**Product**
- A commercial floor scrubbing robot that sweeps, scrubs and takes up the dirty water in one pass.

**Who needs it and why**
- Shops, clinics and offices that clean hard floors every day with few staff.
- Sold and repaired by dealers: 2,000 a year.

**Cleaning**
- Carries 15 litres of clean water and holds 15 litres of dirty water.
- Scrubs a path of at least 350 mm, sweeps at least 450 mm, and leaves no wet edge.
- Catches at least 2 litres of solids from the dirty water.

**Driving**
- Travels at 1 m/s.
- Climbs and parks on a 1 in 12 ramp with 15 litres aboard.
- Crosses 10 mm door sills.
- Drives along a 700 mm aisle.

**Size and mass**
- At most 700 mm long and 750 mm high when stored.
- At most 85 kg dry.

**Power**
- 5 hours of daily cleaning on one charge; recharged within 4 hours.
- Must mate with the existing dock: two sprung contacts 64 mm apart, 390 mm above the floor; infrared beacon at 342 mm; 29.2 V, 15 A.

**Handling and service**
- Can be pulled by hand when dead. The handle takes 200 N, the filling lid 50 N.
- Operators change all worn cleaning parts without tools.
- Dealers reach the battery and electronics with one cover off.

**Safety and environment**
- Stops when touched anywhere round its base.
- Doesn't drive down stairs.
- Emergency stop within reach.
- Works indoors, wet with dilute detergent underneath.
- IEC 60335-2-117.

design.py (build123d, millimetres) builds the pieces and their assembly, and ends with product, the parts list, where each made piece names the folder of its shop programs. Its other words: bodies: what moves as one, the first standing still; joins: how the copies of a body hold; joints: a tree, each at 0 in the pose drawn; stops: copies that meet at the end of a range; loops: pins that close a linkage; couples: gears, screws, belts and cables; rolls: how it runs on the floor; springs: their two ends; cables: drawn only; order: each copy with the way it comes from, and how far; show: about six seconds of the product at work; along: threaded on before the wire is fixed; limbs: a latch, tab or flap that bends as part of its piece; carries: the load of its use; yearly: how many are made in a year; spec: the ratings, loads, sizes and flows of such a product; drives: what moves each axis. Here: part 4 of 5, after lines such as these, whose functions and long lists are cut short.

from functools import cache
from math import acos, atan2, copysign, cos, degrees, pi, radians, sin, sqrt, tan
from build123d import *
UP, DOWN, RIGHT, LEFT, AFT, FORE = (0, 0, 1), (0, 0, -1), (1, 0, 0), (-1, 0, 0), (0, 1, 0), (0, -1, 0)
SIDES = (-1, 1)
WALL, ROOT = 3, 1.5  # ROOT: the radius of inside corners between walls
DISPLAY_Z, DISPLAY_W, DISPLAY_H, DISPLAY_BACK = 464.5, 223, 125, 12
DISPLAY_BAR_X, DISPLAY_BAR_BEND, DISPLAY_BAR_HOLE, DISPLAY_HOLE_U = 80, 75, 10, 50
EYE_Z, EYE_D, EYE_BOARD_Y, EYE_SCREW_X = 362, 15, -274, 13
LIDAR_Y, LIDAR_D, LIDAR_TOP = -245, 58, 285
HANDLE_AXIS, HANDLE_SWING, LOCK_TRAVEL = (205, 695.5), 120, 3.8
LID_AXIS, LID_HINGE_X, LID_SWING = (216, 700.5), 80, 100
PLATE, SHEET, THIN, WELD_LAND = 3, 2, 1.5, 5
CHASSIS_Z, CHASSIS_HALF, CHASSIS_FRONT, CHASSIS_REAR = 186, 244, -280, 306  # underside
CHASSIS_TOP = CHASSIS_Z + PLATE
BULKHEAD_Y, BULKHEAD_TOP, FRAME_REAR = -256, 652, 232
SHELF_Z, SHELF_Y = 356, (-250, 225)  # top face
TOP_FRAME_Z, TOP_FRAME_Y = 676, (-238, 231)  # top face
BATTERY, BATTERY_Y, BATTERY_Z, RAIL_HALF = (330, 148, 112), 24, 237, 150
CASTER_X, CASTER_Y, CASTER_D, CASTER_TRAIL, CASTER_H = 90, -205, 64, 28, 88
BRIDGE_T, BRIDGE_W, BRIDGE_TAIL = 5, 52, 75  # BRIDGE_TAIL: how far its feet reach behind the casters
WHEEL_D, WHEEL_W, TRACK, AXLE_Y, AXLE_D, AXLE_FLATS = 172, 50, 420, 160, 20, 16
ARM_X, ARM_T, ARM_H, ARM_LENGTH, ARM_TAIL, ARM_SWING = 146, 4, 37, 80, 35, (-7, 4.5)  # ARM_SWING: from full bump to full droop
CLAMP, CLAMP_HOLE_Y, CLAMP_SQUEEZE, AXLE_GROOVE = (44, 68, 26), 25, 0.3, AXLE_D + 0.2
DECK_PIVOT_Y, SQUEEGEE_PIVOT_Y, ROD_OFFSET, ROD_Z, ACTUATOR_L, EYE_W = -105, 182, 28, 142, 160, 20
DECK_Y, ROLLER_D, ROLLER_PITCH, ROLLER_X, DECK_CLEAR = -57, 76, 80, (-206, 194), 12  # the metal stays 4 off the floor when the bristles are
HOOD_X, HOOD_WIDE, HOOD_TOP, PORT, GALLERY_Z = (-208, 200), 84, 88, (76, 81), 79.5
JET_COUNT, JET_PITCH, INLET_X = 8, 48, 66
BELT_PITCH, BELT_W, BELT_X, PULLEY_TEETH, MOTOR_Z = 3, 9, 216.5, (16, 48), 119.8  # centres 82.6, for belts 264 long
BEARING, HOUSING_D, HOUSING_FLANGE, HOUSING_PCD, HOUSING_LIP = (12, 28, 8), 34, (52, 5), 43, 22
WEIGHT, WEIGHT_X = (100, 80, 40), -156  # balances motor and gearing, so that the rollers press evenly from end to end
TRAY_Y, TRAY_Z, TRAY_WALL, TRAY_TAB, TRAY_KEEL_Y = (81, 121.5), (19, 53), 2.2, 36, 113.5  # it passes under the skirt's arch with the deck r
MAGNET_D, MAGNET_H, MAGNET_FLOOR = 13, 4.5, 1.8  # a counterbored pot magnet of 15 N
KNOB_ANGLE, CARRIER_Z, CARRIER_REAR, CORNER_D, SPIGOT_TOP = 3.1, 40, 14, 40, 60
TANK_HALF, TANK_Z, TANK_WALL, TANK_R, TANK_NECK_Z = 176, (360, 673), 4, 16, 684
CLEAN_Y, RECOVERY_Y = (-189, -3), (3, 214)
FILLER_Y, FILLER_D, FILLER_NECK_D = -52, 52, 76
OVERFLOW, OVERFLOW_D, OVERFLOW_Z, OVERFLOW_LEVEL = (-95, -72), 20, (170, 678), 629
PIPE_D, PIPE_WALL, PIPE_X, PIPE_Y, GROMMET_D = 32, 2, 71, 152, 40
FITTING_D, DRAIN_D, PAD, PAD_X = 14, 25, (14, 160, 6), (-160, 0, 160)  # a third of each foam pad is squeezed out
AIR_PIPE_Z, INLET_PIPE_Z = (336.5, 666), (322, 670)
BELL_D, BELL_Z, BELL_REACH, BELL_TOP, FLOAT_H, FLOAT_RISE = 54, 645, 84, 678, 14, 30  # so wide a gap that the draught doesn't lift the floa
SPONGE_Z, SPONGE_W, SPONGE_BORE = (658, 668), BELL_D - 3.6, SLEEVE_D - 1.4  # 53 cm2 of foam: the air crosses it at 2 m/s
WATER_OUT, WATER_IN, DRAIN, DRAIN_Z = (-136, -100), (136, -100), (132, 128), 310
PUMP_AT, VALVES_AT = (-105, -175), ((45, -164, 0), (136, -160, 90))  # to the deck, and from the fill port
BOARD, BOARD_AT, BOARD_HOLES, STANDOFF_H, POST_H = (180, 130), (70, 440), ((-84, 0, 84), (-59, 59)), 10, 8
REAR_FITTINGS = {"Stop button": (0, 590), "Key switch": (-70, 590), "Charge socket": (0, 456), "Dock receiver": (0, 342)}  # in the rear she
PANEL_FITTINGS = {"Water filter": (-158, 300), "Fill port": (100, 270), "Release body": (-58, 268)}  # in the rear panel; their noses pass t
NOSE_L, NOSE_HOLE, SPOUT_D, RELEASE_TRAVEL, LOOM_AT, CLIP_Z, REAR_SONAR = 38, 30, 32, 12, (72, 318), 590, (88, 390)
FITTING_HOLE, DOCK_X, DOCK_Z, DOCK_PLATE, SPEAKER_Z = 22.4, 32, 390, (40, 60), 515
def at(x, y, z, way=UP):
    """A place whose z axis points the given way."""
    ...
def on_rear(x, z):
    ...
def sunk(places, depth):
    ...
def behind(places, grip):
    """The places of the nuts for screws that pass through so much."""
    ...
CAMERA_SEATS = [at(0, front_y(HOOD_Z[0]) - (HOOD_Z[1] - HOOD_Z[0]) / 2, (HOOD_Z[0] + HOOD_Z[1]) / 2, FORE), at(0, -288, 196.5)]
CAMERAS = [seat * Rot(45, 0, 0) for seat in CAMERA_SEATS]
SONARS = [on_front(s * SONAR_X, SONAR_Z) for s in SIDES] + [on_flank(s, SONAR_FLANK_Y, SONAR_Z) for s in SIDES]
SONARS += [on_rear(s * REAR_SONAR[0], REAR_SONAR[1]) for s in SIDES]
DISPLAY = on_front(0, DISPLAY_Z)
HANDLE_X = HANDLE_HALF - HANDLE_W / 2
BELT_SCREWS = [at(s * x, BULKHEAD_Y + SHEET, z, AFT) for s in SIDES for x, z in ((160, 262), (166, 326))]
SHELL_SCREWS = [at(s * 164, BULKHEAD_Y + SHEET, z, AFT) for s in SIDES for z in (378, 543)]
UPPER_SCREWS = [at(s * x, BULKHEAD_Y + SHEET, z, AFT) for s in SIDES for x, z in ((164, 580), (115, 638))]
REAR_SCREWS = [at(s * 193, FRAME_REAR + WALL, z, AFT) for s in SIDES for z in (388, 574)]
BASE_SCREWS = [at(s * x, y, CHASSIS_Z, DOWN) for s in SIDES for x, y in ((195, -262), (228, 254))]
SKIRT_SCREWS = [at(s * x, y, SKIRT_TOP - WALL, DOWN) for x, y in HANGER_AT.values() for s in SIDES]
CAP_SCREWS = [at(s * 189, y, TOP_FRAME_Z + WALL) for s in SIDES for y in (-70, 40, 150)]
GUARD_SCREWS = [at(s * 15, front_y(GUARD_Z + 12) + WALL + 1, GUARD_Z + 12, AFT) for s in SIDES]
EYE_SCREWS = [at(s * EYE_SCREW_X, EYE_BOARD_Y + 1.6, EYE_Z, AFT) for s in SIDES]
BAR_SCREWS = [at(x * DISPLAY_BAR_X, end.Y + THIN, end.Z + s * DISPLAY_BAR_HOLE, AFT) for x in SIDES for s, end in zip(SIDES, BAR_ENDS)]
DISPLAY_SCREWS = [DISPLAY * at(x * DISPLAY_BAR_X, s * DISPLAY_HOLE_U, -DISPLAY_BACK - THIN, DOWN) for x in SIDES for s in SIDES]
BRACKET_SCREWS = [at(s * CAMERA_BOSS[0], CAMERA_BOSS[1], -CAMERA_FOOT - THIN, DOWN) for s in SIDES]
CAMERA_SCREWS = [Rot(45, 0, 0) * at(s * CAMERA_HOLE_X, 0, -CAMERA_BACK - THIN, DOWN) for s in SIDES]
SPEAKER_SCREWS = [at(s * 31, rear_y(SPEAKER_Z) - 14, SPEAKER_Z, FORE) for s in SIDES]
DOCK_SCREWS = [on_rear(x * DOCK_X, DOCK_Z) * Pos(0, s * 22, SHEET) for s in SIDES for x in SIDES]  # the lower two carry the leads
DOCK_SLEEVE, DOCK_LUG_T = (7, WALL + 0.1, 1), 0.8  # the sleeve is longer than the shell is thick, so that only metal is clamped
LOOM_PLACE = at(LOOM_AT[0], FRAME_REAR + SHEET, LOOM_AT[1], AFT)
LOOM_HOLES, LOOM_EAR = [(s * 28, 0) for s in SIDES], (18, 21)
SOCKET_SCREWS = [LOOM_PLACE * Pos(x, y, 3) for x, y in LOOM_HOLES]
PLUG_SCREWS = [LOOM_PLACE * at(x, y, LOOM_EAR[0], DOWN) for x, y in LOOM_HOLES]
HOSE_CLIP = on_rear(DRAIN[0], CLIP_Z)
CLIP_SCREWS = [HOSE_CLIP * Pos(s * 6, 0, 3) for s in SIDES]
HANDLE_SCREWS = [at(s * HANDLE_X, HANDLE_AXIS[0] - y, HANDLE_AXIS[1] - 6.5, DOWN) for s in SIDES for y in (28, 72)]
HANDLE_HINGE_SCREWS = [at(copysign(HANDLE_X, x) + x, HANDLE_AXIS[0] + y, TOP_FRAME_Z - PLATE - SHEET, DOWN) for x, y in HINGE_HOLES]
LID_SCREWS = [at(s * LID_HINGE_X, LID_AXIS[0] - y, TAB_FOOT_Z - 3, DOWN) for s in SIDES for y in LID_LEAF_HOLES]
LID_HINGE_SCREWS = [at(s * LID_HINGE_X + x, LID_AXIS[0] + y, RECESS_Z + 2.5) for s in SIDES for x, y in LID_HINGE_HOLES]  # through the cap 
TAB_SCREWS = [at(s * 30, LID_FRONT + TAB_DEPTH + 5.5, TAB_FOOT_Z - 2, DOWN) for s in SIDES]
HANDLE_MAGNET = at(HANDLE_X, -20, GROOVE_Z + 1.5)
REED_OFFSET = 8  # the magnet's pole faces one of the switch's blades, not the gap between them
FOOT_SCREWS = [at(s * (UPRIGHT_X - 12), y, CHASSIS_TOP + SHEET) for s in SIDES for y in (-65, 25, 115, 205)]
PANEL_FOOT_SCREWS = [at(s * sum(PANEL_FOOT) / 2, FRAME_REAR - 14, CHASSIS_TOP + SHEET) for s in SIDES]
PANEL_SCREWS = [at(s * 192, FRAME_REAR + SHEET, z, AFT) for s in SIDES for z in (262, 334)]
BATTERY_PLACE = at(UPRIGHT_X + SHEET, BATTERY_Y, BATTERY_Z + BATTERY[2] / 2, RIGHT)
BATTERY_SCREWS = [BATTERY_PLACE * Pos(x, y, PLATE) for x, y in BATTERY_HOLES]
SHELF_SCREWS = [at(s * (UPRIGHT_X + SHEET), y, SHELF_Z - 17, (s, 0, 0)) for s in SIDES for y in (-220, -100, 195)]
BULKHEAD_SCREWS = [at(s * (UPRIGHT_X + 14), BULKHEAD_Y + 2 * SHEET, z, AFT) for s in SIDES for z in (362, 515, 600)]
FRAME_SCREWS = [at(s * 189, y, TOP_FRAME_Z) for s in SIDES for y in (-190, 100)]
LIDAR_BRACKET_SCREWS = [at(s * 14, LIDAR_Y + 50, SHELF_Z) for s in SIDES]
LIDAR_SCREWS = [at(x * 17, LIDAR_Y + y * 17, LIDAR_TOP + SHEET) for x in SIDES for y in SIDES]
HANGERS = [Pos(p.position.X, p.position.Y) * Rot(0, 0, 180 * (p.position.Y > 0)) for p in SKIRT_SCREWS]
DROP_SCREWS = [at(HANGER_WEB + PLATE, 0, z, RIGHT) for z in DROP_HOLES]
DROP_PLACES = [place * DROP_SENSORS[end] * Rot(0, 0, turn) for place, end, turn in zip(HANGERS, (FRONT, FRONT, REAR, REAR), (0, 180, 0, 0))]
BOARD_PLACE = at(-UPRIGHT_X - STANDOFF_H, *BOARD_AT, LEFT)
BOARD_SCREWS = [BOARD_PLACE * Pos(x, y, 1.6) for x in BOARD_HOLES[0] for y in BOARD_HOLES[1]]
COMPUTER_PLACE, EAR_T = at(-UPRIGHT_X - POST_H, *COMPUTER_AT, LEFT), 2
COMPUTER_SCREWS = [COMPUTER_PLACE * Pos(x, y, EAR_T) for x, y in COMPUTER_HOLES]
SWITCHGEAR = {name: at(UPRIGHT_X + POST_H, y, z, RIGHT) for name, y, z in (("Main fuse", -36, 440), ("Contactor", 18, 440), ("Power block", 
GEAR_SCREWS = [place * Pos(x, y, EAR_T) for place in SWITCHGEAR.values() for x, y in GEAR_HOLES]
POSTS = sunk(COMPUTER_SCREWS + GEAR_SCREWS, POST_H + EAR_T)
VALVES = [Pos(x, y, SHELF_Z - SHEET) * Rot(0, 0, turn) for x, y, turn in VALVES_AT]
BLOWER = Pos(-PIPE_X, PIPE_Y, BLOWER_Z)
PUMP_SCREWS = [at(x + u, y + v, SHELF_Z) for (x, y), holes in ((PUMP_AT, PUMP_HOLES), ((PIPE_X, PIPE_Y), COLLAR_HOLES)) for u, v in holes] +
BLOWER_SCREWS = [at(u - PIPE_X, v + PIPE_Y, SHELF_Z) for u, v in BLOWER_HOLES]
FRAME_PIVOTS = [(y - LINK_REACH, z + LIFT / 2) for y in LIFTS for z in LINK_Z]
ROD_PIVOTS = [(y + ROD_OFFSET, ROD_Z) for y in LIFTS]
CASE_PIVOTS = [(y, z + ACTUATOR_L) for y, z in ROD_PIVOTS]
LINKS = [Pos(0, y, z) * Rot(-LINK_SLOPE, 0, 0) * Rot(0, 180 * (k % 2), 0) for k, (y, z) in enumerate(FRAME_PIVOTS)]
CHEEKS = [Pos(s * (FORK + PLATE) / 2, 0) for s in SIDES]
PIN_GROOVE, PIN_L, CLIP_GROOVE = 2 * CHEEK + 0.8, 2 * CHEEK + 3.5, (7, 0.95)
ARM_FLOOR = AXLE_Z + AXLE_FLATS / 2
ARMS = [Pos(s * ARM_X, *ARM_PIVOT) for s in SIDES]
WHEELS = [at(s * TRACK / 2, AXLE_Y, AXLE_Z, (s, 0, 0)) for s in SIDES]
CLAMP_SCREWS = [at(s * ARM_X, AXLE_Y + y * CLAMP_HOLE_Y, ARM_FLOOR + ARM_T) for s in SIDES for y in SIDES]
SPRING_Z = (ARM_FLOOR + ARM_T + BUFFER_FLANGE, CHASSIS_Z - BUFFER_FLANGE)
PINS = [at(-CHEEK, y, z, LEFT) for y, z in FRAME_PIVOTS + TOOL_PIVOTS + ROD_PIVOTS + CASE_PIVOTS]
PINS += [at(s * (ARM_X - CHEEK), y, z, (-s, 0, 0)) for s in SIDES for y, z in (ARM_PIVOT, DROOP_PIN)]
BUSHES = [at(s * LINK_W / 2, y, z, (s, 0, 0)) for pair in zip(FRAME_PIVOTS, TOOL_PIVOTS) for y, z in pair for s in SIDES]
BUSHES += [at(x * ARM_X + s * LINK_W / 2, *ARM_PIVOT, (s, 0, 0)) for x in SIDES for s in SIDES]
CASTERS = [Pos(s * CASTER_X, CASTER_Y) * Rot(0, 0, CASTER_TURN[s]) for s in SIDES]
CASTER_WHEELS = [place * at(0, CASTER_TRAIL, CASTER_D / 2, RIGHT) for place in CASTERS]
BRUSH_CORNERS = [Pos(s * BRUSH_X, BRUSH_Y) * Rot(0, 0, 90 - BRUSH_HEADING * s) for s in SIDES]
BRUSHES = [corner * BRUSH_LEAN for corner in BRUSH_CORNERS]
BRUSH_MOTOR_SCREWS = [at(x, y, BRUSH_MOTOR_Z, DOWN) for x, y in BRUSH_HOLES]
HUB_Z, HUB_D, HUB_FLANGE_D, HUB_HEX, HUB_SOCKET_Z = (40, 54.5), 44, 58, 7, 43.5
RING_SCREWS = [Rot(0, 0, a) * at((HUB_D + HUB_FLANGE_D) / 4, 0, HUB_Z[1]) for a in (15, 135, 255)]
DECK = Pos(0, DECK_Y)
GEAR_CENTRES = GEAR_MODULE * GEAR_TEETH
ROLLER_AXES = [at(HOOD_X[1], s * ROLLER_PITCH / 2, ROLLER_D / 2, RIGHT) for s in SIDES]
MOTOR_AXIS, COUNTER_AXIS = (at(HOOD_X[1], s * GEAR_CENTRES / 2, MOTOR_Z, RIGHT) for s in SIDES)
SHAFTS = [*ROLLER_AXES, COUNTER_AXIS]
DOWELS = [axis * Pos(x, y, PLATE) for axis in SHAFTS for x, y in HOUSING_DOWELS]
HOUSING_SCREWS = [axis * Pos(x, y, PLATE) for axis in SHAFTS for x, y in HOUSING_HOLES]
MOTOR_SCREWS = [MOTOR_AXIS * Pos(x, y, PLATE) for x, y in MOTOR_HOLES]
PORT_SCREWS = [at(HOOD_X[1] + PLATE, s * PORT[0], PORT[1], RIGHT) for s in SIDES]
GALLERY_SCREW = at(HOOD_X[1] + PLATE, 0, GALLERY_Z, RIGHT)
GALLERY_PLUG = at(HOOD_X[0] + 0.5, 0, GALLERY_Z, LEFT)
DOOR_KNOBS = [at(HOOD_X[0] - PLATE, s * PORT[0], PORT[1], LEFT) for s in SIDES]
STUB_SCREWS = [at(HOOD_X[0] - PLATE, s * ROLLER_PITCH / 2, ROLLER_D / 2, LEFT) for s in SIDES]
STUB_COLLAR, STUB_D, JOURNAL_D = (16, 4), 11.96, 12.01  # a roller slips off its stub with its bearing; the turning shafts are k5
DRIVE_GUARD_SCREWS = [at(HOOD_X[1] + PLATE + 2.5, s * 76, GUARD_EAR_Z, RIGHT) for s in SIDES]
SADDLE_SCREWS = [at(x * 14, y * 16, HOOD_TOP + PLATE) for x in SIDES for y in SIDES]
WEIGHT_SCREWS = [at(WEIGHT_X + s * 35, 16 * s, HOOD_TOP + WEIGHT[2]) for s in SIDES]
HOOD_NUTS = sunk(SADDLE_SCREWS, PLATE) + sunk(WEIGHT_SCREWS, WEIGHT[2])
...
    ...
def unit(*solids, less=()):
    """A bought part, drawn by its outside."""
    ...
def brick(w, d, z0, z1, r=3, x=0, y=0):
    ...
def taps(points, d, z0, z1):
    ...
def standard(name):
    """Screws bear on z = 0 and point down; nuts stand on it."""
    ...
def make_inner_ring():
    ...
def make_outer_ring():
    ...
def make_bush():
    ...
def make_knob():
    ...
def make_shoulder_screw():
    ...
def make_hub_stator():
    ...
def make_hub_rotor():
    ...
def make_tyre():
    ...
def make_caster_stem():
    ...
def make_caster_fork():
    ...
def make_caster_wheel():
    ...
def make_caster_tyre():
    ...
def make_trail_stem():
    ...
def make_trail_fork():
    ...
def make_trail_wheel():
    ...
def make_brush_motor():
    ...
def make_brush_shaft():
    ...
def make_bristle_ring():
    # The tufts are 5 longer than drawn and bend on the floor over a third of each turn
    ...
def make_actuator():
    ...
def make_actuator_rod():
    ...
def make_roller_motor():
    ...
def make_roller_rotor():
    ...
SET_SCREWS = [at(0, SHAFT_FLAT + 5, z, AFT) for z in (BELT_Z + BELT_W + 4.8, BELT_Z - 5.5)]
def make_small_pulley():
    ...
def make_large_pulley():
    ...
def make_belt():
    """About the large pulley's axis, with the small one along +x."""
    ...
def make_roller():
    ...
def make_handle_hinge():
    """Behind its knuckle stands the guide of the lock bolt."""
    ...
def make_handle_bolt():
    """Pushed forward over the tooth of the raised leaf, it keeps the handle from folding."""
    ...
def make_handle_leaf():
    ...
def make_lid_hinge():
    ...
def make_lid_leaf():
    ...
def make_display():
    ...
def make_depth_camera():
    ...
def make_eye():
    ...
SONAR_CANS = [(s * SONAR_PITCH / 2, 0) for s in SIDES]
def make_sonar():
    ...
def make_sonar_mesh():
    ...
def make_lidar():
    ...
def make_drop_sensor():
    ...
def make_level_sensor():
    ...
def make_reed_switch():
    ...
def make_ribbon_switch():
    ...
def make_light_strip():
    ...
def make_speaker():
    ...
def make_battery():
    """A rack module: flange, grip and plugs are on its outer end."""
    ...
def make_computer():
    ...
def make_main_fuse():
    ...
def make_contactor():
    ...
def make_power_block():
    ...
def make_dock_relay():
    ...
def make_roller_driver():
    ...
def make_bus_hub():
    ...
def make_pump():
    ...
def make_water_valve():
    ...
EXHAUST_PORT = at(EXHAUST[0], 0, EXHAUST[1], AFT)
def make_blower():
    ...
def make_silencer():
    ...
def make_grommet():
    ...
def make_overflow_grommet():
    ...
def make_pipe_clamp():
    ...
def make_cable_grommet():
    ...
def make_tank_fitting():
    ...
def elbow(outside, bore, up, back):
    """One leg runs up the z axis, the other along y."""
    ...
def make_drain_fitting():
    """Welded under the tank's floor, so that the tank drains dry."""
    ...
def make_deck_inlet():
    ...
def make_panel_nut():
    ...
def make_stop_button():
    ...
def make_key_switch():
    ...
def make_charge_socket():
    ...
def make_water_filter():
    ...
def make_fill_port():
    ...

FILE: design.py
def make_release_knob():
    """Pulled out, it holds both wheel brakes off until it is pushed back."""
    return unit(rod(12.8, -RELEASE_TRAVEL - 4, -RELEASE_TRAVEL), rod(8, -RELEASE_TRAVEL, NOSE_L + 1), rod(14, NOSE_L + 1, NOSE_L + 13), rod(26, NOSE_L + 13, NOSE_L + 20))


def make_drain_spout():
    return unit(rod(SPOUT_D + 8, 0, 3), rod(SPOUT_D, -12, NOSE_L), rod(DRAIN_D + 4, -34, NOSE_L + 16), less=[rod(DRAIN_D, -34, NOSE_L + 16)])


def make_spout_nut():
    return unit(hexagon(38, 0, 5), less=[rod(SPOUT_D, 0, 5)])


DRAIN_ELBOW = Pos(DRAIN[0], FRAME_REAR + SHEET + NOSE_L + 32, DRAIN_Z) * Rot(0, 0, 180)


def make_drain_elbow():
    solids, bores = elbow(DRAIN_D + 5, DRAIN_D, 40, 17)
    leg = at(0, 0, 0, AFT)
    return unit(*solids, rod(DRAIN_D + 11, 14.6, 32, leg), less=[*bores, rod(DRAIN_D - 0.4, 0, 16, leg), rod(DRAIN_D + 2.5, 16, 32, leg)])  # stretched 5% on the spout


VALVE_AXIS = at(0, 0, 25, FORE)  # in the hose clip, pointing up


def make_drain_valve():
    """On the end of the drain hose: it is taken out of its clip, lowered to a drain or bucket, and twisted open."""
    return unit(rod(DRAIN_D + 4, -40, 0, VALVE_AXIS), rod(34, -14, 10, VALVE_AXIS), rod(42, 10, 32, VALVE_AXIS), less=[rod(DRAIN_D, -40, 32, VALVE_AXIS)])


def make_hose_clip():
    """The valve's neck passes through its mouth; the body is then pushed down into its sprung ring."""
    holes = [(s * 6, 0) for s in SIDES]
    return unit(rod(39, -10, 10, VALVE_AXIS), brick(26, 20, 0, 12, 1), less=[rod(34, -10, 10, VALVE_AXIS), block(across(15), ALL, (25, 50)), *taps(holes, CLEAR[4], 0, 3), *taps(holes, 8.4, 3, 14)])


def make_loom_socket():
    """The rear shell's plug finds it as the shell slides on."""
    mouth = prism(panel(across(21), across(9), 2, Plane.XY.offset(14)), 10, DOWN, 4)
    return unit(brick(44, 20, -10, 14, 2), brick(68, 24, 0, 3), less=[mouth, *taps(LOOM_HOLES, CLEAR[4], 0, 3)])


def make_loom_plug():
    return unit(brick(39.6, 15.6, 4.5, 15, 2), brick(44, 20, 15, 28, 2), brick(68, 10, *LOOM_EAR), less=taps(LOOM_HOLES, 3.8, *LOOM_EAR))


def make_dock_sleeve():
    d, length, rim = DOCK_SLEEVE
    return unit(ring(4.3, d, -length, 0), ring(4.3, d + 5, -length - rim, -length))


def make_dock_lug():
    return unit(rod(9, -DOCK_LUG_T, 0), block(across(2.5), (0, 9), (-DOCK_LUG_T, 0)), rod(5, 8, 16, at(0, 0, -2.6, AFT)), less=[rod(4.3, -DOCK_LUG_T, 0)])


# ================================================================ where every copy stands
HOME = [Location()]
HOUSING_BEARINGS = [axis * Pos(0, 0, -k * BEARING[2]) for axis in SHAFTS for k in (2, 1)]
STUBS = [at(HOOD_X[0], s * ROLLER_PITCH / 2, ROLLER_D / 2, RIGHT) for s in SIDES]
BELT_TURN = degrees(atan2(MOTOR_Z - ROLLER_D / 2, (ROLLER_PITCH - GEAR_CENTRES) / 2))
HANDLE_HINGES = [Pos(s * HANDLE_X, *HANDLE_AXIS) for s in SIDES]
LID_HINGES = [Pos(s * LID_HINGE_X, *LID_AXIS) for s in SIDES]
ACTUATORS = [Pos(0, y, z) for y, z in CASE_PIVOTS]
FLOAT_Z = BELL_Z - FLOAT_RISE - FLOAT_H
PIPES = [Pos(s * PIPE_X, PIPE_Y) for s in SIDES]  # air, inlet
REAR_PLACES = {name: on_rear(*xz) for name, xz in REAR_FITTINGS.items()}
PANEL_PLACES = {name: at(x, FRAME_REAR + SHEET, z, AFT) for name, (x, z) in PANEL_FITTINGS.items()}
DRAIN_SPOUT = at(DRAIN[0], FRAME_REAR + SHEET, DRAIN_Z, AFT)
DOCK_GRIP = SHEET + DOCK_SLEEVE[1] + DOCK_SLEEVE[2]


def on(parents, places):
    return [parent * place for parent in parents for place in places]


# Screws and pins below the chassis or in the tanks are A2 stainless. Screws in tapped metal have a locking patch; those in the water gallery, thread sealant.
STANDARD = {  # name: standard, places
    "Foot screw": ("ISO7380 M6x12", FOOT_SCREWS),
    "Panel foot screw": ("ISO7380 M6x12", PANEL_FOOT_SCREWS),
    "Chassis nut": ("CLINCH M6", behind(FOOT_SCREWS + PANEL_FOOT_SCREWS, SHEET + PLATE)),
    "Skirt screw": ("ISO7380 M5x10", SKIRT_SCREWS),
    "Hanger nut": ("CLINCH M5", behind(SKIRT_SCREWS, WALL + PLATE)),
    "Base screw": ("TAPPING 4.2x14", BASE_SCREWS),
    "Drop sensor screw": ("ISO7380 M3x8", on(DROP_PLACES, DROP_SCREWS)),
    "Caster nut": ("ISO10511 M12", [Pos(s * CASTER_X, CASTER_Y, CASTER_H + BRIDGE_T) for s in SIDES]),
    "Brush motor screw": ("ISO7380 M3x8", on(BRUSHES, BRUSH_MOTOR_SCREWS)),
    "Ring screw": ("TAPPING 2.9x9.5", on(BRUSHES, RING_SCREWS)),
    "Clamp screw": ("ISO7380 M8x25", CLAMP_SCREWS),
    "Clip": ("DIN6799 7", [pin * Pos(0, 0, -PIN_GROOVE - 0.92) * Rot(0, 0, 90) for pin in PINS]),
    "Hood nut": ("CLINCH M5", on([DECK], behind(HOOD_NUTS, WALL))),
    "Saddle screw": ("ISO7380 M5x10", on([DECK], SADDLE_SCREWS)),
    "Weight screw": ("ISO4762 M5x45", on([DECK], WEIGHT_SCREWS)),
    "Magnet screw": ("ISO7380 M3x10", on([DECK], sunk([TRAY_MAGNET], -MAGNET_FLOOR))),
    "Magnet nut": ("ISO10511 M3", on([DECK], behind([TRAY_MAGNET], TRAY_WALL + 0.8))),
    "Dowel": ("ISO2338 4x8", on([DECK], sunk(DOWELS[::2], 8))),
    "Port screw": ("ISO7380 M5x16", on([DECK], PORT_SCREWS)),
    "Gallery screw": ("ISO7380 M8x16", [DECK * GALLERY_SCREW]),
    "Gallery plug": ("ISO4026 M8x8", [DECK * GALLERY_PLUG]),
    "Housing screw": ("ISO7380 M4x8", on([DECK], HOUSING_SCREWS)),
    "Motor screw": ("ISO7380 M4x10", on([DECK], MOTOR_SCREWS)),
    "Set screw": ("ISO4026 M3x5", on([DECK], on([MOTOR_AXIS, COUNTER_AXIS], SET_SCREWS[:1]) + on(ROLLER_AXES, SET_SCREWS[1:]))),
    "Drive guard screw": ("ISO7380 M3x6", on([DECK], DRIVE_GUARD_SCREWS)),
    "Stub screw": ("ISO7380 M5x12", on([DECK], STUB_SCREWS)),
    "Trail wheel nut": ("ISO10511 M6", sunk(TRAILS, -CARRIER_Z - PLATE)),
    "Blade bolt": ("ISO4762 M4x50", on([SQUEEGEE], BLADE_BOLTS)),
    "Wing nut": ("DIN315 M4", on([SQUEEGEE], behind(BLADE_BOLTS, BLADE_STACK))),
    "Switchgear screw": ("ISO7380 M4x8", GEAR_SCREWS),
    "Shelf screw": ("ISO7380 M5x10", SHELF_SCREWS),
    "Shelf nut": ("CLINCH M5", behind(SHELF_SCREWS, 2 * SHEET)),
    "Bulkhead screw": ("ISO7380 M5x10", BULKHEAD_SCREWS),
    "Front nut": ("CLINCH M5", behind(BULKHEAD_SCREWS, 2 * SHEET)),
    "Rear screw": ("ISO7380 M5x10", REAR_SCREWS),
    "Rear nut": ("CLINCH M5", behind(REAR_SCREWS, WALL + SHEET)),
    "Panel screw": ("ISO7380 M5x10", PANEL_SCREWS),
    "Battery screw": ("ISO7380 M5x10", BATTERY_SCREWS),
    "Upright nut": ("CLINCH M5", behind(PANEL_SCREWS, 2 * SHEET) + behind(BATTERY_SCREWS, PLATE + SHEET)),
    "Post": ("STANDOFF M4x8", POSTS),
    "Socket screw": ("ISO7380 M4x12", SOCKET_SCREWS),
    "Socket nut": ("ISO10511 M4", behind(SOCKET_SCREWS, 3 + SHEET)),
    "Plug screw": ("TAPPING 3.5x9.5", PLUG_SCREWS),
    "Clip screw": ("ISO7380 M4x12", CLIP_SCREWS),
    "Clip nut": ("ISO10511 M4", behind(CLIP_SCREWS, 3 + WALL)),
    "Frame screw": ("ISO7380 M4x10", FRAME_SCREWS),
    "Frame nut": ("CLINCH M4", behind(FRAME_SCREWS, PLATE + SHEET)),
    "Cap screw": ("ISO7380 M4x12", CAP_SCREWS),
    "Cap nut": ("CLINCH M4", behind(CAP_SCREWS, WALL + PLATE + SHEET)),
    "Lidar screw": ("ISO7380 M3x8", LIDAR_SCREWS),
    "Lidar bracket screw": ("ISO7380 M4x8", LIDAR_BRACKET_SCREWS),
    "Lidar bracket nut": ("CLINCH M4", behind(LIDAR_BRACKET_SCREWS, 2 * SHEET)),
    "Pump screw": ("ISO7380 M4x8", PUMP_SCREWS),
    "Blower screw": ("ISO7380 M4x12", BLOWER_SCREWS),
    "Standoff": ("STANDOFF M3x10", sunk(BOARD_SCREWS, STANDOFF_H + 1.6)),
    "Board screw": ("ISO7380 M3x6", BOARD_SCREWS),
    "Computer screw": ("ISO7380 M4x8", COMPUTER_SCREWS),
    "Belt screw": ("TAPPING 4.2x14", BELT_SCREWS),
    "Shell screw": ("TAPPING 4.2x14", SHELL_SCREWS),
    "Upper belt screw": ("TAPPING 4.2x14", UPPER_SCREWS),
    "Guard screw": ("TAPPING 3.5x13", GUARD_SCREWS),
    "Eye screw": ("TAPPING 2.9x9.5", EYE_SCREWS),
    "Bar screw": ("TAPPING 3.5x9.5", BAR_SCREWS),
    "Display screw": ("ISO7380 M3x6", DISPLAY_SCREWS),
    "Camera screw": ("ISO7380 M3x6", on(CAMERA_SEATS, CAMERA_SCREWS)),
    "Camera bracket screw": ("TAPPING 3.5x13", on(CAMERA_SEATS, BRACKET_SCREWS)),
    "Speaker screw": ("TAPPING 3.5x9.5", SPEAKER_SCREWS),
    "Dock screw": ("ISO7380 M4x16", DOCK_SCREWS),
    "Dock nut": ("ISO10511 M4", behind(DOCK_SCREWS[:2], DOCK_GRIP) + behind(DOCK_SCREWS[2:], DOCK_GRIP + DOCK_LUG_T)),
    "Float stop": ("ORING 31x3", [PIPES[0] * Pos(0, 0, FLOAT_Z - 1.5)]),
    "Handle screw": ("TAPPING 4.2x14", HANDLE_SCREWS),
    "Handle magnet": ("MAGNET 10x3", [HANDLE_MAGNET]),
    "Handle hinge screw": ("ISO7380 M5x10", HANDLE_HINGE_SCREWS),
    "Lid screw": ("TAPPING 2.9x9.5", LID_SCREWS),
    "Tab screw": ("TAPPING 2.9x8", TAB_SCREWS),
    "Lid hinge screw": ("ISO7380 M4x25", LID_HINGE_SCREWS),
}

PLACES = {
    **{name: places for name, (_, places) in STANDARD.items()},
    **{name: [place] for name, place in (SWITCHGEAR | REAR_PLACES | PANEL_PLACES).items()},
    "Caster bridge": [Pos(0, CASTER_Y)], "Battery rail": [Pos(0, BATTERY_Y, CHASSIS_TOP) * Rot(0, 0, turn) for turn in (180, 0)],
    "Pivot cheek": on([Pos(0, y, CHASSIS_Z) * Rot(180, 0, 0) for y, _ in FRAME_PIVOTS[::2]], CHEEKS), "Actuator cheek": on([Pos(0, y, CHASSIS_TOP) for y, _ in CASE_PIVOTS], CHEEKS),
    "Wheel cheek": on(ARMS, CHEEKS), "Deck cheek": on([DECK], CHEEKS), "Carrier cheek": on([SQUEEGEE], CHEEKS), "Wheel arm": ARMS, "Brush bracket": BRUSH_CORNERS, "Skirt hanger": HANGERS[:1], "Right hanger": HANGERS[1:2], "Rear hanger": HANGERS[2:],
    "Axle clamp": [Pos(s * ARM_X, AXLE_Y, ARM_FLOOR - CLAMP_SQUEEZE) for s in SIDES],
    "Wheel spring": [Pos(s * ARM_X, AXLE_Y, SPRING_Z[0]) for s in SIDES],
    "Buffer": [at(s * ARM_X, AXLE_Y, z, way) for z, way in ((ARM_FLOOR + ARM_T, UP), (CHASSIS_Z, DOWN)) for s in SIDES],
    "Hub stator": WHEELS, "Hub rotor": WHEELS, "Tyre": WHEELS,
    "Caster stem": CASTERS, "Caster fork": CASTERS, "Caster wheel": CASTER_WHEELS, "Caster tyre": CASTER_WHEELS,
    "Brush motor": BRUSHES, "Brush shaft": BRUSHES, "Brush hub": BRUSHES, "Bristle ring": BRUSHES, "Brush knob": on(BRUSHES, [at(0, 0, HUB_SOCKET_Z - 2.5, DOWN)]),
    "Link": LINKS, "Pin": PINS, "Bush": BUSHES, "Actuator": ACTUATORS, "Actuator rod": ACTUATORS,
    "Spacer": [at(s * (EYE_W / 2 + 0.25), y, z, (s, 0, 0)) for y, z in ROD_PIVOTS + CASE_PIVOTS for s in SIDES],
    **dict.fromkeys(("Roller hood", "Deck saddle", "Drive plate", "Side door", "Drive guard", "Debris tray"), [DECK]), "Deck weight": [DECK * Pos(WEIGHT_X, 0, HOOD_TOP)],
    "Deck inlet": [DECK * at(INLET_X, 0, HOOD_TOP)], "Tray magnet": [DECK * TRAY_MAGNET], "Diamond pin": on([DECK], sunk(DOWELS[1::2], 8)),
    "Bearing housing": on([DECK], SHAFTS), "Roller shaft": on([DECK], SHAFTS), "Idler stub": on([DECK], STUBS),
    **dict.fromkeys(("Inner ring", "Outer ring"), on([DECK], HOUSING_BEARINGS + sunk(STUBS, -STUB_COLLAR[1]))),
    **dict.fromkeys(("Roller motor", "Roller rotor", "Motor gear"), [DECK * MOTOR_AXIS]), "Counter gear": [DECK * COUNTER_AXIS],
    "Small pulley": on([DECK], [MOTOR_AXIS, COUNTER_AXIS]), "Large pulley": on([DECK], ROLLER_AXES), "Roller": on([DECK], ROLLER_AXES),
    "Belt": [DECK * axis * Rot(0, 0, angle) for axis, angle in zip(ROLLER_AXES, (BELT_TURN, 180 - BELT_TURN))],
    "Knob": on([DECK], DOOR_KNOBS) + on([SQUEEGEE], SQUEEGEE_KNOBS),
    **dict.fromkeys(("Squeegee carrier", "Squeegee body", "Front blade", "Rear blade", "Front strip", "Rear strip"), [SQUEEGEE]),
    **dict.fromkeys(("Corner roller", "Shoulder screw"), on([SQUEEGEE], CORNER_ROLLERS)),
    "End seal": on([SQUEEGEE], END_SEALS), "Trail stem": TRAILS, "Trail fork": TRAILS, "Trail wheel": TRAIL_WHEELS,
    "Battery": [BATTERY_PLACE], "Controller board": [BOARD_PLACE], "Computer": [COMPUTER_PLACE],
    "Lidar": [Pos(0, LIDAR_Y)], "Drop sensor": DROP_PLACES,
    "Depth camera": CAMERAS, "Camera bracket": CAMERA_SEATS, "Eye": [at(0, EYE_BOARD_Y, EYE_Z, FORE)],
    "Display": [DISPLAY], "Display bar": [Pos(s * DISPLAY_BAR_X, 0, DISPLAY_Z) for s in SIDES],

    "Sonar bezel": SONARS, "Sonar": SONARS, "Sonar mesh": on(SONARS, [Pos(x, y) for x, y in SONAR_CANS]),
    "Light strip": [at(0, TOP_FRAME_Y[0], TOP_FRAME_Z - 12, FORE)], "Reed switch": [Pos(HANDLE_X - 3, HANDLE_MAGNET.position.Y + REED_OFFSET, TOP_FRAME_Z)],
    "Speaker": [at(0, SPEAKER_SCREWS[0].position.Y + 2, SPEAKER_Z, FORE)],
    "Dock plate": [on_rear(s * DOCK_X, DOCK_Z) for s in SIDES], "Dock sleeve": sunk(DOCK_SCREWS, SHEET), "Dock lug": sunk(DOCK_SCREWS[2:], DOCK_GRIP),
    "Panel nut": behind(REAR_PLACES.values(), WALL) + behind(PANEL_PLACES.values(), SHEET), "Release knob": [PANEL_PLACES["Release body"]], "Loom socket": [LOOM_PLACE], "Loom plug": [LOOM_PLACE],
    "Drain spout": [DRAIN_SPOUT], "Spout nut": behind([DRAIN_SPOUT], SHEET), "Drain elbow": [DRAIN_ELBOW], "Drain valve": [HOSE_CLIP], "Hose clip": [HOSE_CLIP],
    "Pump": [Pos(*PUMP_AT, SHELF_Z - SHEET)], "Water valve": VALVES, "Pipe clamp": [PIPES[1] * Pos(0, 0, SHELF_Z - SHEET)],
    "Blower": [BLOWER], "Blower gasket": [BLOWER], "Silencer": [BLOWER * EXHAUST_PORT],
    "Foam pad": [Pos(x, sum(y) / 2, SHELF_Z) for y in (CLEAN_Y, RECOVERY_Y) for x in PAD_X],
    "Tank fitting": [Pos(*p, TANK_Z[0]) for p in (WATER_OUT, WATER_IN)], "Drain fitting": [Pos(*DRAIN, DRAIN_Z)],
    "Overflow grommet": [port * Rot(180, 0, 0) for port in OVERFLOW_PORTS], "Overflow pipe": [Pos(*OVERFLOW, OVERFLOW_Z[0])],
    "Level sensor": LEVEL_SENSORS, "Cable grommet": CABLE_HOLES,
    "Filler cap": [Pos(0, FILLER_Y, TANK_NECK_Z)], "Tank gasket": [Pos(0, 0, TANK_NECK_Z + GASKET_SHUT - GASKET_T)], "Tank lid": [Pos(0, 0, TANK_NECK_Z + GASKET_SHUT)],
    "Grommet": on(PIPES, [Pos(0, 0, TANK_Z[0])]), "Air pipe": [PIPES[0] * Pos(0, 0, AIR_PIPE_Z[0])], "Inlet pipe": [PIPES[1] * Pos(0, 0, INLET_PIPE_Z[0])],
    "Float": [PIPES[0] * Pos(0, 0, FLOAT_Z)], **dict.fromkeys(("Float bell", "Filter cover"), [PIPES[0] * Pos(0, 0, BELL_Z)]), "Sponge": [PIPES[0] * Pos(0, 0, SPONGE_Z[0])],
    "Handle hinge": HANDLE_HINGES, "Handle leaf": HANDLE_HINGES, "Handle bolt": HANDLE_HINGES, "Lid hinge": LID_HINGES, "Lid leaf": LID_HINGES,
}


def placed(name, piece=None):
    piece = piece or standard(STANDARD[name][0])
    return [place * piece for place in PLACES[name]]


def n(name, *numbers):
    """The names of a piece's copies: all, or those given."""
    return [f"{name}-{k}" for k in numbers or range(1, len(PLACES.get(name, HOME)) + 1)]


def each(*names):
    return [copy for name in names for copy in n(name)]


def place_of(copy):
    name, _, k = copy.rpartition("-")
    return PLACES.get(name, HOME)[int(k) - 1]


def xyz(place, x=0, y=0, z=0):
    return [round(v, 3) for v in (place * Pos(x, y, z)).position]


def way_of(place, local=UP):
    return [round(v, 5) for v in (place * Pos(local)).position - place.position]


# ================================================================ order of assembly
def put(copies, way=UP, travel=100):
    return [{"put": copies, "from": list(way), "travel": travel}]


def via(copies, *moves):
    return [{"put": copies, "path": [list(move) for move in moves]}]


def fit(copies, travel=30, local=UP):
    """Each copy comes along its own axis; those that come the same way share a step."""
    ways = {}
    for copy in copies:
        ways.setdefault(tuple(way_of(place_of(copy), local)), []).append(copy)
    return [{"put": same, "from": list(way), "travel": travel} for way, same in ways.items()]


def group(name, *steps):
    return [{"group": name, "steps": [step for some in steps for step in some]}]


def first(*copies):
    return [{"put": list(copies)}]


def pinned(*numbers):
    return [step for k in numbers for step in fit(n("Pin", k), PIN_L + 0.5) + fit(n("Clip", k), 12, LEFT)]


def beside_uprights(name, move):
    """Screws that are brought in from the open sides, before the rear shell goes on."""
    return [step for s in SIDES for step in via([copy for copy in n(name) if s * place_of(copy).position.X > 0], move, (s * 120, 0, 0))]


def wheel_steps(k):
    return (group(f"wheel {k}", first(*n("Wheel arm", k)), fit(n("Bush", 15 + 2 * k, 16 + 2 * k)), put(n("Hub stator", k) + n("Hub rotor", k) + n("Tyre", k), DOWN, 30),
                  put(n("Axle clamp", k), DOWN, 30), fit(n("Clamp screw", 2 * k - 1, 2 * k)), put(n("Buffer", k), UP, 20), put(n("Wheel spring", k), UP, 50))
            + put(n("Buffer", k + 2), DOWN, 110) + put([f"@wheel {k}"], DOWN, 140) + pinned(11 + 2 * k, 12 + 2 * k))


def link_steps(k):
    return group(f"link {k}", first(*n("Link", k)), fit(n("Bush", *range(4 * k - 3, 4 * k + 1)))) + put([f"@link {k}"], DOWN, 120) + pinned(k)


def shaft_steps(k):
    steps = [first(*n("Bearing housing", k))] + [put(n("Inner ring", j) + n("Outer ring", j), RIGHT, 25) for j in (2 * k - 1, 2 * k)]
    return group(f"shaft {k}", *steps, put(n("Roller shaft", k), LEFT, 60), fit(n("Dowel", k) + n("Diamond pin", k), 12))


def sonar_steps(*numbers):
    return fit(n("Sonar bezel", *numbers), 20) + [step for k in numbers for step in put(n("Sonar", k) + n("Sonar mesh", 2 * k - 1, 2 * k), way_of(SONARS[k - 1], DOWN), 20)]


def camera_steps(k):
    return group(f"camera {k}", first(*n("Camera bracket", k)), fit(n("Depth camera", k)), fit(n("Camera screw", 2 * k - 1, 2 * k)))


def camera_in(k):
    return put([f"@camera {k}"], way_of(CAMERAS[k - 1], DOWN), 30) + fit(n("Camera bracket screw", 2 * k - 1, 2 * k))


def upright_steps(k, name):
    mine = lambda *names: [c for c in each(*names) if place_of(c).position.X * SIDES[k - 1] > 0]
    nuts = fit(mine("Rear nut", "Frame nut", "Cap nut", "Upright nut"), 12) + fit(mine("Standoff", "Post"), 20, DOWN)
    return group(name.lower(), first(*n(name)), nuts) + put([f"@{name.lower()}"], UP, 120) + fit(mine("Foot screw"))


ORDER = [
    *first("Chassis-1"), *put(each("Pivot cheek", "Wheel cheek"), DOWN, 110), *put(each("Actuator cheek", "Battery rail"), UP, 130),
    *put(each("Caster bridge", "Brush bracket"), DOWN, 130), *put(each("Skirt hanger", "Right hanger", "Rear hanger"), DOWN, 130), *fit(each("Chassis nut", "Hanger nut"), 15),
    *fit(n("Drop sensor"), 40), *fit(n("Drop sensor screw")),
    *[step for k in (2, 1) for step in group(f"link {k}", first(*n("Link", k)), fit(n("Bush", *range(4 * k - 3, 4 * k + 1)))) + via([f"@link {k}"], (0, 45, -8), (0, 0, -160)) + pinned(k)],
    *[step for k in (1, 2) for step in put(n("Actuator", k) + n("Actuator rod", k), UP, 190)], *put(n("Spacer", 5, 6, 7, 8), UP, 30), *pinned(11, 12),
    *group("deck", first("Roller hood-1"), fit(n("Hood nut"), 15), fit(n("Gallery plug")), fit(n("Deck inlet")), group("saddle", first("Deck saddle-1"), put(n("Deck cheek"))), put(["@saddle"]), put(n("Deck weight")), fit(each("Saddle screw", "Weight screw"), 55),
           group("drive", first("Drive plate-1"), *[shaft_steps(k) + put([f"@shaft {k}"], LEFT, 60) for k in (1, 2, 3)], fit(n("Housing screw")),
                 put(each("Roller motor", "Roller rotor"), LEFT, 60), fit(n("Motor screw"))),
           put(["@drive"], RIGHT, 120), fit(each("Port screw", "Gallery screw")), fit(n("Motor gear"), 40), fit(n("Counter gear"), 40), fit(each("Small pulley", "Large pulley"), 40), fit(n("Set screw"), 12),
           [{"put": [belt], "in_place": "wound"} for belt in n("Belt")],  # endless belts, slipped on over the large pulleys
           put(n("Drive guard"), RIGHT, 50), fit(n("Drive guard screw"))),
    *put(["@deck"], DOWN, 160), *put(n("Spacer", 1, 2), AFT, 400), *pinned(5, 6, 9), *link_steps(4), *link_steps(3),
    *group("carrier", first("Squeegee carrier-1"), put(n("Carrier cheek")), *[put([f"Trail {part}-{k}" for part in ("stem", "fork", "wheel")], DOWN, 20) for k in (1, 2)], fit(n("Trail wheel nut"))),
    *put(["@carrier"], DOWN, 160), *put(n("Spacer", 3, 4), AFT, 150), *pinned(8, 7, 10), *wheel_steps(1), *wheel_steps(2),
    *[step for k in (1, 2) for step in via(n("Brush motor", k) + n("Brush shaft", k), way_of(BRUSHES[k - 1], (0, 0, 26)), way_of(BRUSHES[k - 1], (0, SIDES[k - 1] * 44, 0)), (0, 0, -200))], *fit(n("Brush motor screw")),
    *[step for k in (1, 2) for step in put([f"Caster {part}-{k}" for part in ("stem", "fork", "wheel", "tyre")], DOWN, 40)], *fit(n("Caster nut"), 25),
    *camera_steps(2), *group("base", first("Base cover-1"), camera_in(2)), *put(["@base"], UP, 200), *fit(n("Base screw")),
    *put(n("Bumper"), DOWN, 110), *group("skirt", first("Skirt-1"), put(n("Ribbon switch"), UP, 20)), *put(["@skirt"], DOWN, 110), *fit(n("Skirt screw")),
    *upright_steps(1, "Left upright"), *upright_steps(2, "Right upright"),
    *group("rear panel", first("Rear panel-1"), fit(each("Water filter", "Fill port", "Drain spout", "Loom socket"), 80), put(each("Release body", "Release knob"), AFT, 80), fit(n("Panel nut", 5, 6, 7) + n("Spout nut"), 70),
           fit(n("Socket screw")), fit(n("Socket nut"))),
    *put(["@rear panel"], UP, 500), *via(n("Panel foot screw"), (0, 0, 30), (0, -30, 0), (0, 0, 480)), *fit(n("Panel screw")),
    *group("shelf", first("Shelf-1"), fit(n("Shelf nut"), 12), put(each("Pump", "Water valve", "Pipe clamp", "Blower gasket"), DOWN, 40), put(n("Blower"), DOWN, 60), fit(each("Pump screw", "Blower screw")),
           group("lidar", first("Lidar bracket-1"), fit(n("Lidar bracket nut"), 12), put(n("Lidar"), DOWN, 30), fit(n("Lidar screw"))), put(["@lidar"], DOWN, 40), fit(n("Lidar bracket screw")), put(n("Foam pad"), UP, 20)),
    *put(["@shelf"], UP, 480), *fit(n("Shelf screw")), *fit(n("Silencer"), 70),
    *group("clean tank", first("Clean tank-1"), put(n("Tank fitting"), DOWN, 20), fit(n("Overflow grommet"), 20, DOWN), fit(n("Level sensor", 1, 3))), *put(["@clean tank"], UP, 370), *put(n("Overflow pipe"), UP, 530),
    *group("recovery tank", first("Recovery tank-1"), put(each("Drain fitting", "Grommet"), DOWN, 20), fit(n("Level sensor", 2))), *put(["@recovery tank"], UP, 400), *put(n("Inlet pipe"), UP, 380),
    *group("air pipe", first("Air pipe-1"), put(n("Float stop"), UP, 110), put(n("Float"), UP, 110), put(n("Float bell"), UP, 60), put(n("Sponge"), UP, 40), put(n("Filter cover"), UP, 30)), *put(["@air pipe"], UP, 370),
    *group("top frame", first("Top frame-1"), fit(each("Light strip", "Reed switch"), 12)), *put(["@top frame"], UP, 50), *fit(n("Frame screw")),
    *put(n("Spill tray"), UP, 30), *put(n("Light band"), UP, 50), *put(n("Top cap"), UP, 50), *fit(n("Cap screw")),
    *put(each("Strainer", "Filler cap"), UP, 220), *group("tank lid", first("Tank lid-1"), put(n("Tank gasket"), DOWN, 30)), *put(["@tank lid"], UP, 60),
    *group("handle", first("Handle-1"), put(n("Handle magnet"), DOWN, 10), *[put([f"Handle {part}-{k}" for part in ("hinge", "leaf", "bolt")], DOWN, 40) for k in (1, 2)], fit(n("Handle screw"))),
    *put(["@handle"], UP, 50), *beside_uprights("Handle hinge screw", (0, 0, -30)),
    *group("lid", first("Lid-1"), put(n("Lid tab"), DOWN, 20), *[put(n("Lid hinge", k) + n("Lid leaf", k), DOWN, 20) for k in (1, 2)], fit(each("Lid screw", "Tab screw"))),
    *put(["@lid"], UP, 40), *fit(n("Lid hinge screw")),
    # Bulkhead and the three front covers slide on as one, with the leads of their sensors; a long driver reaches their six screws through the uprights' rear flanges.
    *group("front", first("Bulkhead-1"), fit(n("Front nut"), 12), fit(n("Cable grommet"), 10),
           group("lower belt", first("Lower belt-1"), sonar_steps(1, 2, 3, 4), put(n("Lidar guard"), FORE, 20), fit(n("Guard screw"))),
           put(["@lower belt"], FORE, 330), fit(n("Belt screw")),
           group("face", first("Front shell-1"), put(each("Display", "Eye"), AFT, 40), put(n("Display bar"), AFT, 20), fit(each("Bar screw", "Eye screw", "Display screw"))), put(["@face"], FORE, 330), fit(n("Shell screw")),
           camera_steps(1), group("upper belt", first("Upper belt-1"), camera_in(1)), put(["@upper belt"], FORE, 330), fit(n("Upper belt screw"))),
    *put(["@front"], FORE, 330), *beside_uprights("Bulkhead screw", (0, 340, 0)),
    # Battery and electrics go in last, in the open, and every lead is plugged there; they come out again with only the rear shell off.
    *put(n("Battery"), RIGHT, 420), *fit(each("Controller board", "Computer", *SWITCHGEAR), 60), *fit(each("Battery screw", "Board screw", "Computer screw", "Switchgear screw")),
    *group("rear shell", first("Rear shell-1"), fit(each(*REAR_FITTINGS, "Dock plate", "Hose clip"), 80), fit(n("Panel nut", 1, 2, 3, 4), 70), fit(n("Dock sleeve"), 20, DOWN), fit(each("Dock screw", "Clip screw")), fit(n("Dock lug"), 20, DOWN),
           fit(each("Dock nut", "Clip nut")), sonar_steps(5, 6), put(each("Speaker", "Loom plug"), FORE, 30), fit(each("Speaker screw", "Plug screw"))),
    *put(["@rear shell"], AFT, 400), *fit(n("Rear screw")), *put(n("Drain elbow"), AFT, 30), *via(n("Drain valve"), way_of(HOSE_CLIP * VALVE_AXIS, (0, 0, 26)), (0, 60, 0)),
    *group("squeegee", first("Squeegee body-1"), put(n("End seal"), DOWN, 30), put(n("Front blade"), FORE, 30), put(n("Front strip"), FORE, 30), put(n("Rear blade"), AFT, 30), put(n("Rear strip"), AFT, 30),
           fit(n("Blade bolt"), 60), fit(n("Wing nut")), put(n("Corner roller"), UP, 20), fit(n("Shoulder screw"))),
    *put(["@squeegee"], DOWN, 70), *via(n("Knob", 3, 4), (0, 0, 13), (0, 100, 0)),
    # Rollers and door go in from the left, as the user changes them. The tray comes last: it slides out by itself.
    *[step for k in (1, 2) for step in group(f"roller {k}", first(*n("Roller", k)), put(n("Inner ring", 6 + k) + n("Outer ring", 6 + k), LEFT, 20)) + put([f"@roller {k}"], LEFT, 480)],
    *group("door", first("Side door-1"), put(n("Idler stub"), RIGHT, 20), fit(n("Stub screw"))), *via(["@door"], (-15, 0, 0), (0, 0, -6), (-70, 0, 0)), *via(n("Knob", 1, 2), (-13, 0, 0), (0, 0, -25), (-70, 0, 0)),
    *group("tray", first("Debris tray-1"), fit(n("Tray magnet"), 10), fit(n("Magnet screw")), fit(n("Magnet nut"), 12)), *put(["@tray"], LEFT, 480),
    *[step for k in (1, 2) for step in group(f"brush {k}", first(*n("Brush hub", k)), fit(n("Bristle ring", k), 20, DOWN), fit(n("Ring screw", 3 * k - 2, 3 * k - 1, 3 * k))) + put([f"@brush {k}"], way_of(BRUSHES[k - 1], DOWN), 60)], *fit(n("Brush knob")),
]


if __name__ == "__main__":
    assembly = Compound(children=[
        Location() * make_base_cover(),  # Base cover-1
        Location() * make_skirt(),  # Skirt-1
        Location() * make_bumper(),  # Bumper-1
        Location() * make_lower_belt(),  # Lower belt-1
        Location() * make_front_shell(),  # Front shell-1
        Location() * make_upper_belt(),  # Upper belt-1
        Location() * make_rear_shell(),  # Rear shell-1
        Location() * make_lidar_guard(),  # Lidar guard-1
        *placed("Sonar bezel", make_sonar_bezel()),  # Sonar bezel
        Location() * make_light_band(),  # Light band-1
        Location() * make_top_cap(),  # Top cap-1
        Location() * make_handle(),  # Handle-1
        Location() * make_lid(),  # Lid-1
        Location() * make_lid_tab(),  # Lid tab-1
        Location() * make_chassis(),  # Chassis-1
        *placed("Caster bridge", make_caster_bridge()),  # Caster bridge
        *placed("Pivot cheek", make_pivot_cheek()),  # Pivot cheek
        *placed("Actuator cheek", make_actuator_cheek()),  # Actuator cheek
        *placed("Wheel cheek", make_wheel_cheek()),  # Wheel cheek
        *placed("Brush bracket", make_brush_bracket()),  # Brush bracket
        *placed("Skirt hanger", make_skirt_hanger()),  # Skirt hanger
        *placed("Right hanger", make_right_hanger()),  # Right hanger
        *placed("Rear hanger", make_rear_hanger()),  # Rear hanger
        *placed("Battery rail", make_battery_rail()),  # Battery rail
        Location() * make_left_upright(),  # Left upright-1
        Location() * make_right_upright(),  # Right upright-1
        Location() * make_shelf(),  # Shelf-1
        Location() * make_bulkhead(),  # Bulkhead-1
        Location() * make_rear_panel(),  # Rear panel-1
        Location() * make_top_frame(),  # Top frame-1
        Location() * make_lidar_bracket(),  # Lidar bracket-1
        *placed("Camera bracket", make_camera_bracket()),  # Camera bracket
        *placed("Display bar", make_display_bar()),  # Display bar
        *placed("Dock plate", make_dock_plate()),  # Dock plate
        *placed("Wheel arm", make_wheel_arm()),  # Wheel arm
        *placed("Axle clamp", make_axle_clamp()),  # Axle clamp
        *placed("Wheel spring", make_wheel_spring()),  # Wheel spring
        *placed("Buffer", make_buffer()),  # Buffer
        *placed("Link", make_link()),  # Link
        *placed("Pin", make_pin()),  # Pin
        *placed("Spacer", make_spacer()),  # Spacer
        *placed("Deck saddle", make_deck_saddle()),  # Deck saddle
        *placed("Deck cheek", make_deck_cheek()),  # Deck cheek
        *placed("Carrier cheek", make_carrier_cheek()),  # Carrier cheek
        *placed("Squeegee carrier", make_squeegee_carrier()),  # Squeegee carrier
        *placed("Roller hood", make_roller_hood()),  # Roller hood
        *placed("Drive plate", make_drive_plate()),  # Drive plate
        *placed("Side door", make_side_door()),  # Side door
        *placed("Bearing housing", make_bearing_housing()),  # Bearing housing
        *placed("Roller shaft", make_roller_shaft()),  # Roller shaft
        *placed("Idler stub", make_idler_stub()),  # Idler stub
        *placed("Motor gear", make_motor_gear()),  # Motor gear
        *placed("Counter gear", make_counter_gear()),  # Counter gear
        *placed("Drive guard", make_drive_guard()),  # Drive guard
        *placed("Deck weight", make_deck_weight()),  # Deck weight
        *placed("Debris tray", make_debris_tray()),  # Debris tray
        *placed("Brush hub", make_brush_hub()),  # Brush hub
        *placed("Squeegee body", make_squeegee_body()),  # Squeegee body
        *placed("Front blade", make_front_blade()),  # Front blade
        *placed("Rear blade", make_rear_blade()),  # Rear blade
        *placed("Front strip", make_front_strip()),  # Front strip
        *placed("Rear strip", make_rear_strip()),  # Rear strip
        *placed("End seal", make_end_seal()),  # End seal
        *placed("Corner roller", make_corner_roller()),  # Corner roller
        Location() * make_clean_tank(),  # Clean tank-1
        Location() * make_recovery_tank(),  # Recovery tank-1
        *placed("Foam pad", make_foam_pad()),  # Foam pad
        Location() * make_spill_tray(),  # Spill tray-1
        *placed("Filler cap", make_filler_cap()),  # Filler cap
        *placed("Tank gasket", make_tank_gasket()),  # Tank gasket
        *placed("Tank lid", make_tank_lid()),  # Tank lid
        Location() * make_strainer(),  # Strainer-1
        *placed("Air pipe", make_air_pipe()),  # Air pipe
        *placed("Inlet pipe", make_inlet_pipe()),  # Inlet pipe
        *placed("Overflow pipe", make_overflow_pipe()),  # Overflow pipe
        *placed("Float bell", make_float_bell()),  # Float bell
        *placed("Filter cover", make_filter_cover()),  # Filter cover
        *placed("Float", make_float()),  # Float
        *placed("Sponge", make_sponge()),  # Sponge
        *placed("Blower gasket", make_blower_gasket()),  # Blower gasket
        *placed("Controller board", make_controller_board()),  # Controller board
        *placed("Inner ring", make_inner_ring()),  # Inner ring
        *placed("Outer ring", make_outer_ring()),  # Outer ring
        *placed("Bush", make_bush()),  # Bush
        *placed("Knob", make_knob()),  # Knob
        *placed("Shoulder screw", make_shoulder_screw()),  # Shoulder screw
        *placed("Hub stator", make_hub_stator()),  # Hub stator
        *placed("Hub rotor", make_hub_rotor()),  # Hub rotor
        *placed("Tyre", make_tyre()),  # Tyre
        *placed("Caster stem", make_caster_stem()),  # Caster stem
        *placed("Caster fork", make_caster_fork()),  # Caster fork
        *placed("Caster wheel", make_caster_wheel()),  # Caster wheel
        *placed("Caster tyre", make_caster_tyre()),  # Caster tyre
        *placed("Trail stem", make_trail_stem()),  # Trail stem
        *placed("Trail fork", make_trail_fork()),  # Trail fork
        *placed("Trail wheel", make_trail_wheel()),  # Trail wheel
        *placed("Brush motor", make_brush_motor()),  # Brush motor
        *placed("Brush shaft", make_brush_shaft()),  # Brush shaft
        *placed("Bristle ring", make_bristle_ring()),  # Bristle ring
        *placed("Actuator", make_actuator()),  # Actuator
        *placed("Actuator rod", make_actuator_rod()),  # Actuator rod
        *placed("Roller motor", make_roller_motor()),  # Roller motor
        *placed("Roller rotor", make_roller_rotor()),  # Roller rotor
        *placed("Small pulley", make_small_pulley()),  # Small pulley
        *placed("Large pulley", make_large_pulley()),  # Large pulley
        *placed("Belt", make_belt()),  # Belt
        *placed("Roller", make_roller()),  # Roller
        *placed("Handle hinge", make_handle_hinge()),  # Handle hinge
        *placed("Handle leaf", make_handle_leaf()),  # Handle leaf
        *placed("Handle bolt", make_handle_bolt()),  # Handle bolt
        *placed("Lid hinge", make_lid_hinge()),  # Lid hinge
        *placed("Lid leaf", make_lid_leaf()),  # Lid leaf
        *placed("Display", make_display()),  # Display
        *placed("Depth camera", make_depth_camera()),  # Depth camera
        *placed("Eye", make_eye()),  # Eye
        *placed("Sonar", make_sonar()),  # Sonar
        *placed("Sonar mesh", make_sonar_mesh()),  # Sonar mesh
        *placed("Lidar", make_lidar()),  # Lidar
        *placed("Drop sensor", make_drop_sensor()),  # Drop sensor
        *placed("Level sensor", make_level_sensor()),  # Level sensor
        *placed("Reed switch", make_reed_switch()),  # Reed switch
        Location() * make_ribbon_switch(),  # Ribbon switch-1
        *placed("Light strip", make_light_strip()),  # Light strip
        *placed("Speaker", make_speaker()),  # Speaker
        *placed("Battery", make_battery()),  # Battery
        *placed("Computer", make_computer()),  # Computer
        *placed("Main fuse", make_main_fuse()),  # Main fuse
        *placed("Contactor", make_contactor()),  # Contactor
        *placed("Power block", make_power_block()),  # Power block
        *placed("Dock relay", make_dock_relay()),  # Dock relay
        *placed("Bus hub", make_bus_hub()),  # Bus hub
        *placed("Roller driver", make_roller_driver()),  # Roller driver
        *placed("Pump", make_pump()),  # Pump
        *placed("Water valve", make_water_valve()),  # Water valve
        *placed("Blower", make_blower()),  # Blower
        *placed("Silencer", make_silencer()),  # Silencer
        *placed("Grommet", make_grommet()),  # Grommet
        *placed("Overflow grommet", make_overflow_grommet()),  # Overflow grommet
        *placed("Pipe clamp", make_pipe_clamp()),  # Pipe clamp
        *placed("Cable grommet", make_cable_grommet()),  # Cable grommet
        *placed("Tank fitting", make_tank_fitting()),  # Tank fitting
        *placed("Drain fitting", make_drain_fitting()),  # Drain fitting
        *placed("Deck inlet", make_deck_inlet()),  # Deck inlet
        *placed("Panel nut", make_panel_nut()),  # Panel nut
        *placed("Stop button", make_stop_button()),  # Stop button
        *placed("Key switch", make_key_switch()),  # Key switch
        *placed("Charge socket", make_charge_socket()),  # Charge socket
        *placed("Water filter", make_water_filter()),  # Water filter
        *placed("Fill port", make_fill_port()),  # Fill port
        *placed("Drain valve", make_drain_valve()),  # Drain valve
        *placed("Drain spout", make_drain_spout()),  # Drain spout
        *placed("Spout nut", make_spout_nut()),  # Spout nut
        *placed("Drain elbow", make_drain_elbow()),  # Drain elbow
        *placed("Hose clip", make_hose_clip()),  # Hose clip
